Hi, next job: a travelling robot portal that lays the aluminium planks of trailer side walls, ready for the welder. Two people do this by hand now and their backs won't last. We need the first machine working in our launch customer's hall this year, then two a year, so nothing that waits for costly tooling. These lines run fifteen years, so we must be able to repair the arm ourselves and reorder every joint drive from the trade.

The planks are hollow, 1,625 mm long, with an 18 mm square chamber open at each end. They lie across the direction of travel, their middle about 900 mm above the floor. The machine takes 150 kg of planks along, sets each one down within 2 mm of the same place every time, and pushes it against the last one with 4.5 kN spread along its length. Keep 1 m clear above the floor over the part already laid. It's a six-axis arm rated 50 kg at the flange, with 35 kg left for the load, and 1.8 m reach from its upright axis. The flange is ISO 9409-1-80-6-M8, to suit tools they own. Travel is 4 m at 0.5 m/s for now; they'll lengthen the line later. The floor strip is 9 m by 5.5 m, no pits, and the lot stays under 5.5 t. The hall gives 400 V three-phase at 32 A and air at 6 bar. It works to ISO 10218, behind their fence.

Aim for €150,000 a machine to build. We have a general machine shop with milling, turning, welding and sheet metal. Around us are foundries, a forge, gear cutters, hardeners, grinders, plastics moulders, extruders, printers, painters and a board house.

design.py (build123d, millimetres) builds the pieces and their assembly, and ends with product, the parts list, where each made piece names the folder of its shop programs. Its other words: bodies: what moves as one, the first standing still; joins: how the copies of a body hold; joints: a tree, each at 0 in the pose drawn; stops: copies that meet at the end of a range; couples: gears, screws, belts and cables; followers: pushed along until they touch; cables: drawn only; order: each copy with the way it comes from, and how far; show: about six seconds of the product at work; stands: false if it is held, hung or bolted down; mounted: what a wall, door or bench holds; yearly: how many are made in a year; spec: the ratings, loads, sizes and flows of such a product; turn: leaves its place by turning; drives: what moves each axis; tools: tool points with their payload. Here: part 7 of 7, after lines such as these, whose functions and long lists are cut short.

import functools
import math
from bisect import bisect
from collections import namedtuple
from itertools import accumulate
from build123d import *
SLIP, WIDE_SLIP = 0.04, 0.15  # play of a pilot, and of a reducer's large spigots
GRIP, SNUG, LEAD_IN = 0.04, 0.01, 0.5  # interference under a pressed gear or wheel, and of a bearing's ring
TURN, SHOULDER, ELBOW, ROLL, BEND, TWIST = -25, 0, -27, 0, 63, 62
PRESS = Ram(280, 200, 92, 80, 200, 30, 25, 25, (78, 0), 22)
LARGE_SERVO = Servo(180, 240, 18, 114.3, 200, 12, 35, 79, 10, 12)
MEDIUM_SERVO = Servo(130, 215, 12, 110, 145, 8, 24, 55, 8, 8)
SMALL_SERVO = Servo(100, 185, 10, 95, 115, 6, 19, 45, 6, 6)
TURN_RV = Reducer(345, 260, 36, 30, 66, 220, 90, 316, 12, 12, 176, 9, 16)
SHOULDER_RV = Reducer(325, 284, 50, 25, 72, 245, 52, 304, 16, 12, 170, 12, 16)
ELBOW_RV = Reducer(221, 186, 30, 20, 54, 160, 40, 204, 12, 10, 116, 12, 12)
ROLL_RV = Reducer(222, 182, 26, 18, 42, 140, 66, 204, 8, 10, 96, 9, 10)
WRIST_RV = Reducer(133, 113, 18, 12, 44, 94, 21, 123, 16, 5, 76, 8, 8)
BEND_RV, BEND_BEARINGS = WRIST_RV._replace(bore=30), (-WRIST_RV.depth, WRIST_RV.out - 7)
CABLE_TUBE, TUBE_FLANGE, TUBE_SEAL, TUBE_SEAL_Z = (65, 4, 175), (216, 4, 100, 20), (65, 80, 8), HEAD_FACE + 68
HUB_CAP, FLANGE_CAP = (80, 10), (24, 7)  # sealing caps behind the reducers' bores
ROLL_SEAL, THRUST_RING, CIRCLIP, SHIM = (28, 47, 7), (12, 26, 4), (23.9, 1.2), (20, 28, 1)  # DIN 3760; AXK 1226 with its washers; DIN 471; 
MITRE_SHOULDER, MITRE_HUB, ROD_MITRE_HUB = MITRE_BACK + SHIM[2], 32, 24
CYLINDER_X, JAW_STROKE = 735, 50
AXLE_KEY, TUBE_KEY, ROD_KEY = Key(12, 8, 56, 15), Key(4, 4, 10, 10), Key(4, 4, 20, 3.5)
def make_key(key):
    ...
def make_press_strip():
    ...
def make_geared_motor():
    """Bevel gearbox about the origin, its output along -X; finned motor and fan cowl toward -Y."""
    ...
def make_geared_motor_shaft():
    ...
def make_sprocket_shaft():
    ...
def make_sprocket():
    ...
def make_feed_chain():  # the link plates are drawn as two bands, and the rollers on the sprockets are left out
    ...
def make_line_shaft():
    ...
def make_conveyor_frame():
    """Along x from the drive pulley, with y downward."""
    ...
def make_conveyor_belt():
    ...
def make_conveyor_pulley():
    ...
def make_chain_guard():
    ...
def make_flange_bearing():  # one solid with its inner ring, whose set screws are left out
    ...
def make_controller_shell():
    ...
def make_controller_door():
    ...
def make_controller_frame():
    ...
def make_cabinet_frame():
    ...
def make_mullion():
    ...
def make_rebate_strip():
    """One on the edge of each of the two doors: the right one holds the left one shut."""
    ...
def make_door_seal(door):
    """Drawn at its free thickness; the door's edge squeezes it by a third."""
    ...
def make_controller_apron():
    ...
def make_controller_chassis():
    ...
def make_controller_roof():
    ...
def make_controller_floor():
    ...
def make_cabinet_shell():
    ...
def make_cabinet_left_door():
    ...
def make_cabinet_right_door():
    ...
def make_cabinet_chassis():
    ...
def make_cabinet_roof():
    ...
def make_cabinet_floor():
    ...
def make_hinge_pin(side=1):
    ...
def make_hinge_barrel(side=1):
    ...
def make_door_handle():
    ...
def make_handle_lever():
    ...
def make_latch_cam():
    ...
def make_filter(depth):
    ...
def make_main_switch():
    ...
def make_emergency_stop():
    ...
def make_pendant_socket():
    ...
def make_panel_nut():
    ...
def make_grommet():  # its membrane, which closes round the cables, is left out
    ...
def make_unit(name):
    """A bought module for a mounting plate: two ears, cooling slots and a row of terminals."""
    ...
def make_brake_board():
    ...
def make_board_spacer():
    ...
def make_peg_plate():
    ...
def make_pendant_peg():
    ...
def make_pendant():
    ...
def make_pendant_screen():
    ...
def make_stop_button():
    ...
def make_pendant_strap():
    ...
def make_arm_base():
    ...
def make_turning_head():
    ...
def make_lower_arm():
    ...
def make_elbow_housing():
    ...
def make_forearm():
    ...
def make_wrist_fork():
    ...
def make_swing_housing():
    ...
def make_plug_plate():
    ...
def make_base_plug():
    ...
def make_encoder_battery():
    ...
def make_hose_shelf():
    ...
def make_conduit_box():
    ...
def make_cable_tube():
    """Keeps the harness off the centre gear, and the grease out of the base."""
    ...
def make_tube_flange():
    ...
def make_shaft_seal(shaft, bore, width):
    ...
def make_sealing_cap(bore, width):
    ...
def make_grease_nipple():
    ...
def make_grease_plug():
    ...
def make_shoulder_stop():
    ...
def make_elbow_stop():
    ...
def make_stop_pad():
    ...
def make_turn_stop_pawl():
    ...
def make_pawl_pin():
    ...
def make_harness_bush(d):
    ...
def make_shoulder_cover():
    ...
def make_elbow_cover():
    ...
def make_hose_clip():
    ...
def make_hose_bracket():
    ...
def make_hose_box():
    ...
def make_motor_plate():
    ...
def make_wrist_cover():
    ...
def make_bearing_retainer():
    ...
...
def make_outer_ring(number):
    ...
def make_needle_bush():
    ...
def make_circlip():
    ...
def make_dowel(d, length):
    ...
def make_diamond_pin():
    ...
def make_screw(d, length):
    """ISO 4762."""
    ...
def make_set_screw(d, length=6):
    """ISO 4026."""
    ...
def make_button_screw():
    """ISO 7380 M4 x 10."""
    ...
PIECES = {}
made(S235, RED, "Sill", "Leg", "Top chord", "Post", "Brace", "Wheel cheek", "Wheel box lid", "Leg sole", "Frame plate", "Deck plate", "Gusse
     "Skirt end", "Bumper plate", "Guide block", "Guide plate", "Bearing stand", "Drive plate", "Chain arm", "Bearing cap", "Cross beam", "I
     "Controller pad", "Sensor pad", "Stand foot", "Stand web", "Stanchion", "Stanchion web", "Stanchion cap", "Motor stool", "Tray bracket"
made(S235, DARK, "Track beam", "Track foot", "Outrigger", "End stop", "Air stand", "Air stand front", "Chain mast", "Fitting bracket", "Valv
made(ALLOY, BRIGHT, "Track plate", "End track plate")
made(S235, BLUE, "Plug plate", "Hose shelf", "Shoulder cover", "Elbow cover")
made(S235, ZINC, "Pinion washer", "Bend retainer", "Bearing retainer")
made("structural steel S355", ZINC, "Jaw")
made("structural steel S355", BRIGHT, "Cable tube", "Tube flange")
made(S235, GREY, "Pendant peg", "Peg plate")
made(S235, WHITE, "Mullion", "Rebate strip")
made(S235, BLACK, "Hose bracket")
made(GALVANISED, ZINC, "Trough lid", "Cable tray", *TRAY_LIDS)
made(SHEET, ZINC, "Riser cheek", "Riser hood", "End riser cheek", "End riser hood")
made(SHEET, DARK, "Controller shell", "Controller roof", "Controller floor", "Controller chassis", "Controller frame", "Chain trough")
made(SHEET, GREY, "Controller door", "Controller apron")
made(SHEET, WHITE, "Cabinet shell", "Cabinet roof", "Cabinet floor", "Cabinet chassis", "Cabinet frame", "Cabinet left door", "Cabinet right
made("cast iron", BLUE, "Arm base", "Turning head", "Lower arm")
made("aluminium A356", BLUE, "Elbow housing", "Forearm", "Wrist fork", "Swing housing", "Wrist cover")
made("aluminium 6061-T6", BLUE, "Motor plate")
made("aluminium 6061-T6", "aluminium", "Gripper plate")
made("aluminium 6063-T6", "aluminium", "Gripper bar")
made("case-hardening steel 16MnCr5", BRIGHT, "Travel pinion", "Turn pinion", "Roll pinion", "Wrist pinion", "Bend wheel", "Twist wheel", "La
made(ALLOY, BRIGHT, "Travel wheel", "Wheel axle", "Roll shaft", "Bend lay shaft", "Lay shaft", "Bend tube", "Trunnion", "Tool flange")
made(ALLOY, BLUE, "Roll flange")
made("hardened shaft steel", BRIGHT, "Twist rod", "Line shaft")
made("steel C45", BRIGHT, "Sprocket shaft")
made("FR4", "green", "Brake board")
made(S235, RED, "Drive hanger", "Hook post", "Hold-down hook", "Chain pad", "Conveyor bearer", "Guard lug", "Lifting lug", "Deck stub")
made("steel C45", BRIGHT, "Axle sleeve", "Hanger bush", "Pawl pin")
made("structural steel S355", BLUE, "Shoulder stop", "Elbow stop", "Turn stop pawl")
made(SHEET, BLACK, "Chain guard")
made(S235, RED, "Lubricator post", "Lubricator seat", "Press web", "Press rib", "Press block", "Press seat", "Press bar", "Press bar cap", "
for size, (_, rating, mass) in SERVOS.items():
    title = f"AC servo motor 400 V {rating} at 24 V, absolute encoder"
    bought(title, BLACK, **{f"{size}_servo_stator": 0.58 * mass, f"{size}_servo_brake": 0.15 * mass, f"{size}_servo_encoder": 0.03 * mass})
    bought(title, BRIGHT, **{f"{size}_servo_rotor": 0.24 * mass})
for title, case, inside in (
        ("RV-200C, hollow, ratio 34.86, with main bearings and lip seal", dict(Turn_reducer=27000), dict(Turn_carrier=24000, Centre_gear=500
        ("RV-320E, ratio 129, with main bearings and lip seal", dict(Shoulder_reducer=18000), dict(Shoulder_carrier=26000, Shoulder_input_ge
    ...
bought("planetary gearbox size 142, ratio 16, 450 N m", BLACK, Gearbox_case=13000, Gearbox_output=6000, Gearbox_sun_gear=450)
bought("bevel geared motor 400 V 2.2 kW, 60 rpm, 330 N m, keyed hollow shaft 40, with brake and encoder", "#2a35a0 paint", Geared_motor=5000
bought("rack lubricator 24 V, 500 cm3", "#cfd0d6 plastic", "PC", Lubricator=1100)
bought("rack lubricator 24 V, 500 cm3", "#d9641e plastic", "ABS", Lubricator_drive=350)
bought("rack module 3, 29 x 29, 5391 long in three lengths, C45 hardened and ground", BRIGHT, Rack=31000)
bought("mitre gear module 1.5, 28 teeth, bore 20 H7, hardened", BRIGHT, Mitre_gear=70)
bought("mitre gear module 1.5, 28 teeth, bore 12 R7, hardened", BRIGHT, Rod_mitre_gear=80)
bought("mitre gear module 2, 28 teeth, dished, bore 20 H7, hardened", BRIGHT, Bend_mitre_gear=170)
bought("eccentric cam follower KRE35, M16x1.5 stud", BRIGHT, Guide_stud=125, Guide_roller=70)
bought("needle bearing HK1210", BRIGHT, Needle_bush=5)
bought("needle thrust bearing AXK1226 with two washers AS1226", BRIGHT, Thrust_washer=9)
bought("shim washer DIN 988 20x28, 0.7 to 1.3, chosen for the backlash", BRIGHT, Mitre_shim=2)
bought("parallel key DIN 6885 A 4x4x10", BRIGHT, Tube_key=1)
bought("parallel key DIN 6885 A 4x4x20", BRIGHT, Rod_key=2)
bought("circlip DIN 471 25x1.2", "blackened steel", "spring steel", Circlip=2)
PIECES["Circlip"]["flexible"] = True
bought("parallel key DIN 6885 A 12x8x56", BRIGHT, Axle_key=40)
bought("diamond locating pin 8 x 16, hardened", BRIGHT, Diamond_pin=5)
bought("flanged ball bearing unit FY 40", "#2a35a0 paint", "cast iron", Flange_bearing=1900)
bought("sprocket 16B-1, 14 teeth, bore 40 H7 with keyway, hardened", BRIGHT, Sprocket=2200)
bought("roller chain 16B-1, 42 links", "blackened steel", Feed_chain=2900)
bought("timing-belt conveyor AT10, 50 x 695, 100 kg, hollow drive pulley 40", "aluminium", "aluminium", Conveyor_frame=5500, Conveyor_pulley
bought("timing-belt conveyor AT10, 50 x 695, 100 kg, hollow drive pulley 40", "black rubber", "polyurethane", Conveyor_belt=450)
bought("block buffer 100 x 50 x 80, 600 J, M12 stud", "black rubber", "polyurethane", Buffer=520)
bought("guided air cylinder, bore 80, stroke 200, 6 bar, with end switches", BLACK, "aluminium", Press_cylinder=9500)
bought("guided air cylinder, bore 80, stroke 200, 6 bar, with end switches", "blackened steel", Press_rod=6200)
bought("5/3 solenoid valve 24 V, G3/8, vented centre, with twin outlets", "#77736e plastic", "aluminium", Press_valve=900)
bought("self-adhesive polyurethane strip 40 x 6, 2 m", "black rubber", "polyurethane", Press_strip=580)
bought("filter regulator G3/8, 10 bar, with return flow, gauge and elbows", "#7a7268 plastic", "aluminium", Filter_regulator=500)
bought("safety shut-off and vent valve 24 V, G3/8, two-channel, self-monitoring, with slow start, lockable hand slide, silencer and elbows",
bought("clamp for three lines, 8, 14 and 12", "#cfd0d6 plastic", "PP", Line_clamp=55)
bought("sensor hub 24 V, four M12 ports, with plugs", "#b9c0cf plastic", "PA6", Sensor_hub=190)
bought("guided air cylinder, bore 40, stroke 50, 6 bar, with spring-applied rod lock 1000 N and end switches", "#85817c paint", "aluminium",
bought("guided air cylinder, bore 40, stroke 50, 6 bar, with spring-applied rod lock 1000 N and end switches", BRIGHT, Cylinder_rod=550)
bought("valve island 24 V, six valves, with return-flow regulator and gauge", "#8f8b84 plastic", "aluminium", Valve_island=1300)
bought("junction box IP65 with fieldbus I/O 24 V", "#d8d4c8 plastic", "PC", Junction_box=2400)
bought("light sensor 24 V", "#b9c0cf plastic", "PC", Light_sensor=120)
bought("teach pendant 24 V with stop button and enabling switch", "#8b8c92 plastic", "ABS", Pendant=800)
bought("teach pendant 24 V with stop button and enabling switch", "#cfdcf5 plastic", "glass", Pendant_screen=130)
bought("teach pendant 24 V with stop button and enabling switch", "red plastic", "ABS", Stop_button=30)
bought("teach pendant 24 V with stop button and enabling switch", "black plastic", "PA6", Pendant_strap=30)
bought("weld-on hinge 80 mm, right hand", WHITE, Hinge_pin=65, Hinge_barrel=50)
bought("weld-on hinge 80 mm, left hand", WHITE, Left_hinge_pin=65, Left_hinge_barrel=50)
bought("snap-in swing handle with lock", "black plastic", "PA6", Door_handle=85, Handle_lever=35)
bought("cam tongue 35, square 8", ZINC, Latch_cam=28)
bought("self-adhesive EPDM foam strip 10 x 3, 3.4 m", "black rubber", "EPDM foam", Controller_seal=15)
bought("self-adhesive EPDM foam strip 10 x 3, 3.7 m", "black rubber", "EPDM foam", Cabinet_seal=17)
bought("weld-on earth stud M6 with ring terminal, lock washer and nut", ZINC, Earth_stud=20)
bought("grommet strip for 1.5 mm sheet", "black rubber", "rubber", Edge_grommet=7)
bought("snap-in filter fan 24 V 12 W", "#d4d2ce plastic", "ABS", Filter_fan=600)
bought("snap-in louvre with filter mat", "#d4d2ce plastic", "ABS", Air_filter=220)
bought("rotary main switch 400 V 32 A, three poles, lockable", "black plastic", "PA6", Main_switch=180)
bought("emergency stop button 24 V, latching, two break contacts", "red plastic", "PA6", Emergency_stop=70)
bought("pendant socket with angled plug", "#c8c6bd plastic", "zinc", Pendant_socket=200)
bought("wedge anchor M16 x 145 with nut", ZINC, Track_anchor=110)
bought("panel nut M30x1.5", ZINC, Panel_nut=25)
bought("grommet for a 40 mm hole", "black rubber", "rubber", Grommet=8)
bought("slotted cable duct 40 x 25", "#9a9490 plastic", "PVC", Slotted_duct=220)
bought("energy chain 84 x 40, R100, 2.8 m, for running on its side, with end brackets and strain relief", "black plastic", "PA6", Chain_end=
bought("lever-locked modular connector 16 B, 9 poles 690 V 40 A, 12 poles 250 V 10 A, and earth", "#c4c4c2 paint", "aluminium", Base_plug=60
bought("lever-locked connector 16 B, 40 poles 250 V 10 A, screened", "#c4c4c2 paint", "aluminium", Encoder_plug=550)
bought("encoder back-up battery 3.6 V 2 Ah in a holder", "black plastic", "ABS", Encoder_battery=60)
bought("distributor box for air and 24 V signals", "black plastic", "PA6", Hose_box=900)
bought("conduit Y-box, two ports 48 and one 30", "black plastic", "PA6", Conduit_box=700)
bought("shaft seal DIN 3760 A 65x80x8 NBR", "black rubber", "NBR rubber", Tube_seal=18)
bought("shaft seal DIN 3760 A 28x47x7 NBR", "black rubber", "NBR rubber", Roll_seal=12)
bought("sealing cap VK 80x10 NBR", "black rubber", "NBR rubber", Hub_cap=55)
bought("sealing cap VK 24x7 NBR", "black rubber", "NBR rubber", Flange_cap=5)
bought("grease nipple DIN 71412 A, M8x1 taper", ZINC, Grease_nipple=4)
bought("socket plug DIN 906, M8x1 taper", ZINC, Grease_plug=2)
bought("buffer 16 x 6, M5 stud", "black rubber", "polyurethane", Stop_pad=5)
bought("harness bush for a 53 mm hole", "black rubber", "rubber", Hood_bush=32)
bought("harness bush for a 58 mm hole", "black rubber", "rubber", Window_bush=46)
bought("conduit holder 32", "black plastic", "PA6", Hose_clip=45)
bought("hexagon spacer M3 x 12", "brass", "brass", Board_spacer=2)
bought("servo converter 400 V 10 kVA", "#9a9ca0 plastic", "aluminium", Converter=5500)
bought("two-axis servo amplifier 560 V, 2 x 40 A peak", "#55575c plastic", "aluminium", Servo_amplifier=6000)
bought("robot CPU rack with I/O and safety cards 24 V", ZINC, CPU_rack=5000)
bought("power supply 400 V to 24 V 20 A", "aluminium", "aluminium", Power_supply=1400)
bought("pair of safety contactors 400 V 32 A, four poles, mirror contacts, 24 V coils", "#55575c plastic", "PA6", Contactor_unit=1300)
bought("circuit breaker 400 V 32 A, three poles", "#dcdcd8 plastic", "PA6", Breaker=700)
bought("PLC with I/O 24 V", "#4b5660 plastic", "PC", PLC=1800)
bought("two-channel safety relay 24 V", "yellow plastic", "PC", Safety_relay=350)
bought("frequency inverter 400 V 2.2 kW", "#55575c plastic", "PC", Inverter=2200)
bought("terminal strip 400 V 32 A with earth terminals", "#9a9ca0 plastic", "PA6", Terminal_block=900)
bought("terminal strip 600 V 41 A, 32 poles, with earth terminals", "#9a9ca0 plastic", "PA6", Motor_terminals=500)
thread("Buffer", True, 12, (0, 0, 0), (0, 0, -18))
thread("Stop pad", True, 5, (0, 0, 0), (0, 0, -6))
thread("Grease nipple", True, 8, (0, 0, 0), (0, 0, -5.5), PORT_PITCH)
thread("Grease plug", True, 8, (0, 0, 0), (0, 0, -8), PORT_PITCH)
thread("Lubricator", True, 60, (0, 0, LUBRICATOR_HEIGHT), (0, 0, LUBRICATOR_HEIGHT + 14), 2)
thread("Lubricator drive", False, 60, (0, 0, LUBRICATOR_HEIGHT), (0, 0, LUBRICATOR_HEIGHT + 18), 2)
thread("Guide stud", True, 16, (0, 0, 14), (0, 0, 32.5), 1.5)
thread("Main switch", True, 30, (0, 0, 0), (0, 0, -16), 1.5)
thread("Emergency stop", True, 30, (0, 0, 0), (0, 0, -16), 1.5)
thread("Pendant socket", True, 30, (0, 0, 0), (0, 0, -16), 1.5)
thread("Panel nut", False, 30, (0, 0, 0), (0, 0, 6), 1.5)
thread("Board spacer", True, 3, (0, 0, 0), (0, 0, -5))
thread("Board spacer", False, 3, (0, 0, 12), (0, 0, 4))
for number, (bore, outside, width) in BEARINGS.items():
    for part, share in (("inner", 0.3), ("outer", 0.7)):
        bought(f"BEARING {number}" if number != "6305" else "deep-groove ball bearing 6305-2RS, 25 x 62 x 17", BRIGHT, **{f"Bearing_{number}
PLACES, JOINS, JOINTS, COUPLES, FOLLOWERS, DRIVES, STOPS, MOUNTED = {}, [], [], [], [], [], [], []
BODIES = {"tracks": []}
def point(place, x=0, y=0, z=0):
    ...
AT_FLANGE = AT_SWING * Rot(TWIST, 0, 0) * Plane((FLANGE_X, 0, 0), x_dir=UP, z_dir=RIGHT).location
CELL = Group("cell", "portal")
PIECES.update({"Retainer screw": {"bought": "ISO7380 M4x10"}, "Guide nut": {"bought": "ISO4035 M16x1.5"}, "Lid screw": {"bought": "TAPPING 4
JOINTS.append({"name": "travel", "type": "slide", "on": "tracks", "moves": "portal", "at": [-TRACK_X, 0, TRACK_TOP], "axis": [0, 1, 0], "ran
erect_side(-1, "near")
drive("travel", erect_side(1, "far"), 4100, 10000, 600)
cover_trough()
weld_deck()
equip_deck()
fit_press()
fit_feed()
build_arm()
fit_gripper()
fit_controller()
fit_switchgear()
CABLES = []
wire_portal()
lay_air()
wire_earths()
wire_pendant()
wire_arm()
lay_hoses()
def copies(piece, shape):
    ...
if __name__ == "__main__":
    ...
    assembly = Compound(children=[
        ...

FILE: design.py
        *copies("Press strip", make_press_strip()),  # Press strip
        *copies("Geared motor", make_geared_motor()),  # Geared motor
        *copies("Geared motor shaft", make_geared_motor_shaft()),  # Geared motor shaft
        *copies("Sprocket shaft", make_sprocket_shaft()),  # Sprocket shaft
        *copies("Axle key", make_key(AXLE_KEY)),  # Axle key
        *copies("Sprocket", make_sprocket()),  # Sprocket
        *copies("Set screw M6x6", make_set_screw(6)),  # Set screw M6x6
        *copies("Screw M10x30", make_screw(10, 30)),  # Screw M10x30
        *copies("Line shaft", make_line_shaft()),  # Line shaft
        *copies("Conveyor frame", make_conveyor_frame()),  # Conveyor frame
        *copies("Conveyor belt", make_conveyor_belt()),  # Conveyor belt
        *copies("Conveyor pulley", make_conveyor_pulley()),  # Conveyor pulley
        *copies("Flange bearing", make_flange_bearing()),  # Flange bearing
        *copies("Screw M8x16", make_screw(8, 16)),  # Screw M8x16
        *copies("Screw M12x30", make_screw(12, 30)),  # Screw M12x30
        *copies("Feed chain", make_feed_chain()),  # Feed chain
        *copies("Chain guard", make_chain_guard()),  # Chain guard
        *copies("Turning head", make_turning_head()),  # Turning head
        *copies("Grease nipple", make_grease_nipple()),  # Grease nipple
        *copies("Grease plug", make_grease_plug()),  # Grease plug
        *copies("Tube seal", make_shaft_seal(*TUBE_SEAL)),  # Tube seal
        *copies("Hood bush", make_harness_bush(53.8)),  # Hood bush
        *copies("Turn reducer", make_reducer_case(TURN_RV)),  # Turn reducer
        *copies("Turn carrier", make_reducer_carrier(TURN_RV, "Turn carrier")),  # Turn carrier
        *copies("Centre gear", make_centre_gear()),  # Centre gear
        *copies("Screw M12x50", make_screw(12, 50)),  # Screw M12x50
        *copies("Hose shelf", make_hose_shelf()),  # Hose shelf
        *copies("Arm base", make_arm_base()),  # Arm base
        *copies("Turn stop pawl", make_turn_stop_pawl()),  # Turn stop pawl
        *copies("Pawl pin", make_pawl_pin()),  # Pawl pin
        *copies("Dowel 16x40", make_dowel(16, 40)),  # Dowel 16x40
        *copies("Tube flange", make_tube_flange()),  # Tube flange
        *copies("Cable tube", make_cable_tube()),  # Cable tube
        *copies("Large servo stator", make_servo_stator(LARGE_SERVO)),  # Large servo stator
        *copies("Large servo rotor", make_servo_rotor(LARGE_SERVO)),  # Large servo rotor
        *copies("Large servo brake", make_servo_brake(LARGE_SERVO)),  # Large servo brake
        *copies("Large servo encoder", make_servo_encoder(LARGE_SERVO)),  # Large servo encoder
        *copies("Turn pinion", make_turn_pinion()),  # Turn pinion
        *copies("Screw M12x35", make_screw(12, 35)),  # Screw M12x35
        *copies("Shoulder reducer", make_reducer_case(SHOULDER_RV)),  # Shoulder reducer
        *copies("Shoulder carrier", make_reducer_carrier(SHOULDER_RV, "Shoulder carrier")),  # Shoulder carrier
        *copies("Screw M12x45", make_screw(12, 45)),  # Screw M12x45
        *copies("Shoulder stop", make_shoulder_stop()),  # Shoulder stop
        *copies("Stop pad", make_stop_pad()),  # Stop pad
        *copies("Screw M12x70", make_screw(12, 70)),  # Screw M12x70
        *copies("Shoulder input gear", make_input_gear(SHOULDER_RV.bore - 2, LARGE_SERVO, 112)),  # Shoulder input gear
        *copies("Lower arm", make_lower_arm()),  # Lower arm
        *copies("Hub cap", make_sealing_cap(*HUB_CAP)),  # Hub cap
        *copies("Window bush", make_harness_bush(58.6)),  # Window bush
        *copies("Shoulder cover", make_shoulder_cover()),  # Shoulder cover
        *copies("Elbow housing", make_elbow_housing()),  # Elbow housing
        *copies("Elbow reducer", make_reducer_case(ELBOW_RV)),  # Elbow reducer
        *copies("Elbow carrier", make_reducer_carrier(ELBOW_RV, "Elbow carrier")),  # Elbow carrier
        *copies("Elbow stop", make_elbow_stop()),  # Elbow stop
        *copies("Elbow input gear", make_input_gear(ELBOW_RV.bore - 2, MEDIUM_SERVO, 80)),  # Elbow input gear
        *copies("Roll reducer", make_reducer_case(ROLL_RV)),  # Roll reducer
        *copies("Roll carrier", make_reducer_carrier(ROLL_RV, "Roll carrier")),  # Roll carrier
        *copies("Roll input", make_roll_input()),  # Roll input
        *copies("Roll shaft", make_roll_shaft()),  # Roll shaft
        *copies("Bearing 6909 inner", make_inner_ring("6909")),  # Bearing 6909 inner
        *copies("Bearing 6909 outer", make_outer_ring("6909")),  # Bearing 6909 outer
        *copies("Roll flange", make_roll_flange()),  # Roll flange
        *copies("Roll seal", make_shaft_seal(*ROLL_SEAL)),  # Roll seal
        *copies("Bend tube", make_bend_tube()),  # Bend tube
        *copies("Needle bush", make_needle_bush()),  # Needle bush
        *copies("Bearing 6305 inner", make_inner_ring("6305")),  # Bearing 6305 inner
        *copies("Bearing 6305 outer", make_outer_ring("6305")),  # Bearing 6305 outer
        *copies("Mitre shim", ring(SHIM[0] + 0.1, *SHIM[1:])),  # Mitre shim
        *copies("Bend mitre gear", make_bend_mitre_gear()),  # Bend mitre gear
        *copies("Set screw M4x6", make_set_screw(4)),  # Set screw M4x6
        *copies("Twist rod", make_twist_rod()),  # Twist rod
        *copies("Thrust washer", ring(THRUST_RING[0] + SLIP, *THRUST_RING[1:])),  # Thrust washer

        *copies("Rod mitre gear", make_mitre_gear(12 - GRIP / 2, ROD_MITRE_HUB)),  # Rod mitre gear
        *copies("Wrist fork", make_wrist_fork()),  # Wrist fork
        *copies("Lay shaft", make_lay_shaft()),  # Lay shaft
        *copies("Bearing 6005 inner", make_inner_ring("6005")),  # Bearing 6005 inner
        *copies("Bearing 6005 outer", make_outer_ring("6005")),  # Bearing 6005 outer
        *copies("Mitre gear", make_mitre_gear()),  # Mitre gear
        *copies("Bearing retainer", make_bearing_retainer()),  # Bearing retainer
        *copies("Retainer screw", make_button_screw()),  # Retainer screw
        *copies("Twist reducer", make_reducer_case(WRIST_RV)),  # Twist reducer
        *copies("Twist carrier", make_reducer_carrier(WRIST_RV, "Twist carrier")),  # Twist carrier
        *copies("Twist input", make_twist_input()),  # Twist input
        *copies("Swing housing", make_swing_housing()),  # Swing housing
        *copies("Screw M5x20", make_screw(5, 20)),  # Screw M5x20
        *copies("Tool flange", make_tool_flange()),  # Tool flange
        *copies("Flange cap", make_sealing_cap(*FLANGE_CAP)),  # Flange cap
        *copies("Dowel 8x16", make_dowel(8, 16)),  # Dowel 8x16
        *copies("Bend reducer", make_reducer_case(WRIST_RV)),  # Bend reducer
        *copies("Bend carrier", make_reducer_carrier(BEND_RV, "Bend carrier")),  # Bend carrier
        *copies("Bend input", make_bend_input()),  # Bend input
        *copies("Bearing 6805 inner", make_inner_ring("6805")),  # Bearing 6805 inner
        *copies("Bearing 6805 outer", make_outer_ring("6805")),  # Bearing 6805 outer
        *copies("Screw M8x65", make_screw(8, 65)),  # Screw M8x65
        *copies("Bend lay shaft", make_bend_lay_shaft()),  # Bend lay shaft
        *copies("Bend retainer", make_bend_retainer()),  # Bend retainer
        *copies("Trunnion", make_trunnion()),  # Trunnion
        *copies("Bearing 6812 inner", make_inner_ring("6812")),  # Bearing 6812 inner
        *copies("Bearing 6812 outer", make_outer_ring("6812")),  # Bearing 6812 outer
        *copies("Lay gear", make_lay_gear()),  # Lay gear
        *copies("Wrist wheel", make_wrist_wheel()),  # Wrist wheel
        *copies("Wrist cover", make_wrist_cover()),  # Wrist cover
        *copies("Screw M4x16", make_screw(4, 16)),  # Screw M4x16
        *copies("Forearm", make_forearm()),  # Forearm
        *copies("Circlip", make_circlip()),  # Circlip
        *copies("Tube key", make_key(TUBE_KEY)),  # Tube key
        *copies("Bend wheel", make_bend_wheel()),  # Bend wheel
        *copies("Rod key", make_key(ROD_KEY)),  # Rod key
        *copies("Twist wheel", make_twist_wheel()),  # Twist wheel
        *copies("Diamond pin", make_diamond_pin()),  # Diamond pin
        *copies("Motor plate", make_motor_plate()),  # Motor plate
        *copies("Hose bracket", make_hose_bracket()),  # Hose bracket
        *copies("Hose box", make_hose_box()),  # Hose box
        *copies("Small servo stator", make_servo_stator(SMALL_SERVO)),  # Small servo stator
        *copies("Small servo rotor", make_servo_rotor(SMALL_SERVO)),  # Small servo rotor
        *copies("Small servo brake", make_servo_brake(SMALL_SERVO)),  # Small servo brake
        *copies("Small servo encoder", make_servo_encoder(SMALL_SERVO)),  # Small servo encoder
        *copies("Roll pinion", make_roll_pinion()),  # Roll pinion
        *copies("Wrist pinion", make_wrist_pinion()),  # Wrist pinion
        *copies("Screw M12x40", make_screw(12, 40)),  # Screw M12x40
        *copies("Elbow cover", make_elbow_cover()),  # Elbow cover
        *copies("Hose clip", make_hose_clip()),  # Hose clip
        *copies("Conduit box", make_conduit_box()),  # Conduit box
        *copies("Plug plate", make_plug_plate()),  # Plug plate
        *copies("Base plug", make_base_plug()),  # Base plug
        *copies("Screw M4x12", make_screw(4, 12)),  # Screw M4x12
        *copies("Encoder plug", make_base_plug()),  # Encoder plug
        *copies("Encoder battery", make_encoder_battery()),  # Encoder battery
        *copies("Screw M20x65", make_screw(20, 65)),  # Screw M20x65
        *copies("Gripper bar", make_gripper_bar()),  # Gripper bar
        *copies("Gripper plate", make_gripper_plate()),  # Gripper plate
        *copies("Cylinder body", make_cylinder_body()),  # Cylinder body
        *copies("Cylinder rod", make_cylinder_rod()),  # Cylinder rod
        *copies("Jaw", make_jaw()),  # Jaw
        *copies("Screw M6x25", make_screw(6, 25)),  # Screw M6x25
        *copies("Controller shell", make_controller_shell()),  # Controller shell
        *copies("Controller chassis", make_controller_chassis()),  # Controller chassis
        *copies("Controller floor", make_controller_floor()),  # Controller floor
        *copies("Controller roof", make_controller_roof()),  # Controller roof
        *copies("Controller frame", make_controller_frame()),  # Controller frame
        *copies("Controller apron", make_controller_apron()),  # Controller apron
        *copies("Controller door", make_controller_door()),  # Controller door
        *copies("Hinge pin", make_hinge_pin()),  # Hinge pin
        *copies("Hinge barrel", make_hinge_barrel()),  # Hinge barrel
        *copies("Controller seal", make_door_seal("Controller door")),  # Controller seal
        *copies("Grommet", make_grommet()),  # Grommet
        *copies("Filter fan", make_filter(55)),  # Filter fan
        *copies("Air filter", make_filter(18)),  # Air filter
        *copies("Emergency stop", make_emergency_stop()),  # Emergency stop
        *copies("Panel nut", make_panel_nut()),  # Panel nut
        *copies("Converter", make_unit("Converter")),  # Converter
        *copies("Servo amplifier", make_unit("Servo amplifier")),  # Servo amplifier
        *copies("Breaker", make_unit("Breaker")),  # Breaker
        *copies("Contactor unit", make_unit("Contactor unit")),  # Contactor unit
        *copies("Power supply", make_unit("Power supply")),  # Power supply
        *copies("CPU rack", make_unit("CPU rack")),  # CPU rack
        *copies("Motor terminals", make_unit("Motor terminals")),  # Motor terminals
        *copies("Board spacer", make_board_spacer()),  # Board spacer
        *copies("Brake board", make_brake_board()),  # Brake board
        *copies("Screw M3x8", make_screw(3, 8)),  # Screw M3x8
        *copies("Screw M8x12", make_screw(8, 12)),  # Screw M8x12
        *copies("Peg plate", make_peg_plate()),  # Peg plate
        *copies("Pendant peg", make_pendant_peg()),  # Pendant peg
        *copies("Door handle", make_door_handle()),  # Door handle
        *copies("Handle lever", make_handle_lever()),  # Handle lever
        *copies("Latch cam", make_latch_cam()),  # Latch cam
        *copies("Main switch", make_main_switch()),  # Main switch
        *copies("Pendant socket", make_pendant_socket()),  # Pendant socket
        *copies("Pendant", make_pendant()),  # Pendant
        *copies("Pendant screen", make_pendant_screen()),  # Pendant screen
        *copies("Stop button", make_stop_button()),  # Stop button
        *copies("Pendant strap", make_pendant_strap()),  # Pendant strap
        *copies("Cabinet shell", make_cabinet_shell()),  # Cabinet shell
        *copies("Cabinet chassis", make_cabinet_chassis()),  # Cabinet chassis
        *copies("Cabinet floor", make_cabinet_floor()),  # Cabinet floor
        *copies("Cabinet roof", make_cabinet_roof()),  # Cabinet roof
        *copies("Cabinet frame", make_cabinet_frame()),  # Cabinet frame
        *copies("Mullion", make_mullion()),  # Mullion
        *copies("Cabinet left door", make_cabinet_left_door()),  # Cabinet left door
        *copies("Left hinge pin", make_hinge_pin(-1)),  # Left hinge pin
        *copies("Left hinge barrel", make_hinge_barrel(-1)),  # Left hinge barrel
        *copies("Cabinet right door", make_cabinet_right_door()),  # Cabinet right door
        *copies("Cabinet seal", make_door_seal("Cabinet left door")),  # Cabinet seal
        *copies("PLC", make_unit("PLC")),  # PLC
        *copies("Safety relay", make_unit("Safety relay")),  # Safety relay
        *copies("Inverter", make_unit("Inverter")),  # Inverter
        *copies("Terminal block", make_unit("Terminal block")),  # Terminal block
        *copies("Rebate strip", make_rebate_strip()),  # Rebate strip
    ])

product = {
    "name": "Travelling portal with a six-axis industrial robot arm and plank gripper",
    "yearly": 2,
    "pieces": PIECES,
    "bodies": BODIES,
    "joins": JOINS,
    "joints": JOINTS,
    "stops": STOPS,
    "couples": COUPLES,
    "followers": FOLLOWERS,
    "drives": DRIVES,
    "tools": [{"on": "Tool flange-1", "at": point(AT_FLANGE), "payload_kg": 35}],
    # Rails
    #   400 V 3~ 32 A   hall supply, through the energy chain to the cabinet's main switch, which isolates the whole machine; then terminal strip and breaker, and on through the tray to the controller's main switch and breaker
    #   560 V DC 20 A   one converter in each cabinet, behind its pair of safety contactors, for the servo amplifiers
    #   24 V DC 20 A    one power supply in each cabinet: CPU rack, two filter fans, junction box; PLC, safety relay, filter fan, lubricators
    #   24 V, brakes    through the fourth poles of both safety contactors, to the brake board (5 A fuse), the travel amplifier and the vent valve: a stop cuts both sides of each coil
    #   3.6 V           battery in the arm's base, for the absolute encoders
    #   earth           the supply's earth core, to the terminal strip; leads to studs on the deck, both cabinets and each door; to the arm in its motor cables
    #   air, 6 bar      hall supply, through the energy chain to the filter and the vent valve on the mast; from there to the press's valve, and through the deck's regulator to the valve island;
    #                   through the dress pack and the distributor box to both ports and the rod lock of each jaw cylinder; 4 bar to the right jaw
    # Loads
    #   turn, shoulder, elbow, roll, bend and twist motors   the controller's three two-axis amplifiers, 40 A peak an axis; motor terminals, a 20 mm cable (10 x 2.5 and 6 x 0.75 mm2) for three motors to each base plug, 8 mm to each motor
    #   their brakes, 0.4 to 0.8 A                           channels 1 to 6 of the brake board; a pair in each motor's cable
    #   their encoders                                       CPU rack; 14 mm cable to the encoder plug, 6 mm cable to each
    #   both travel motors, with brakes and encoders         the cabinet's two-axis amplifier; a 10 mm and a 7 mm cable to each, under the deck
    #   feed motor, with brake and encoder                   inverter; 10 mm hybrid cable
    #   lubricators                                          PLC outputs; 5 mm cables beside those of the travel motors
    #   the press's valve and end switches                   PLC outputs and inputs; three 5 mm cables under the deck
    #   the vent valve                                       the cabinet's safety contactors; 5 mm lead to the mast
    #   light sensors, valves, the jaws' end switches        fieldbus I/O in the junction box, 12 mm cable from the CPU rack; 6 mm cables to valve island and sensor hub, 5 mm to each sensor; to the gripper in the dress pack
    #   stop button and enabling switch                      pendant cable to the CPU rack's safety card, which drops the controller's contactors and, over the bus cable, the cabinet's safety relay
    #   stop buttons at both ends of the deck                5 mm leads to the safety card and the safety relay
    #   the fence's gate locks and stop buttons              8 mm two-channel cable through the energy chain to the safety relay, which also stops the arm
    #   three filter fans                                    24 V supplies; 4 mm leads
    "cables": CABLES,
    "order": CELL.steps,
    "show": [
        {"move": {"feed": 360, "turn": -TURN, "twist": 90 - TWIST, "shoulder": 14, "elbow": -11, "bend": -25}, "seconds": 0.7},
        {"move": {"shoulder": 41, "elbow": -6.5, "bend": -47.5}, "seconds": 0.5},
        {"move": {"left jaw": -JAW_STROKE, "right jaw": 5 - JAW_STROKE}, "seconds": 0.3},
        {"move": {"travel": -250, "shoulder": 14, "elbow": -11, "bend": -25}, "seconds": 0.5},
        {"move": {"travel": -500, "shoulder": -1, "elbow": 1, "bend": 2, "roll": 12}, "seconds": 0.5},
        {"move": {"travel": -1400, "shoulder": 49, "elbow": 66, "bend": 17, "roll": 0}, "seconds": 1.6},
        {"move": {"travel": -2300, "shoulder": 63, "elbow": 51, "bend": -12}, "seconds": 1.6},
        {"move": {"shoulder": 99, "elbow": 73, "bend": -26}, "seconds": 0.7},
        {"move": {"left jaw": 0, "right jaw": 0}, "seconds": 0.3},
        {"move": {"shoulder": 63, "elbow": 51, "bend": -12}, "seconds": 0.5},
        {"move": {"travel": -1450, "shoulder": 49, "elbow": 66, "bend": 17}, "seconds": 1.5},
        {"move": {"press": PRESS.stroke, "shoulder": -1, "elbow": 1, "bend": 2}, "seconds": 0.7},
        {"move": {"press": 0, "turn": 0, "twist": 0, "shoulder": 0, "elbow": 0, "bend": 0}, "seconds": 0.7},
    ],
    "stands": False,
    "mounted": MOUNTED,
    "spec": {"grams": 4400000, "volts": 400, "watts": 8000},  # the mass is an estimate: 550 kg arm, 3,050 kg portal with its equipment, 800 kg tracks
}
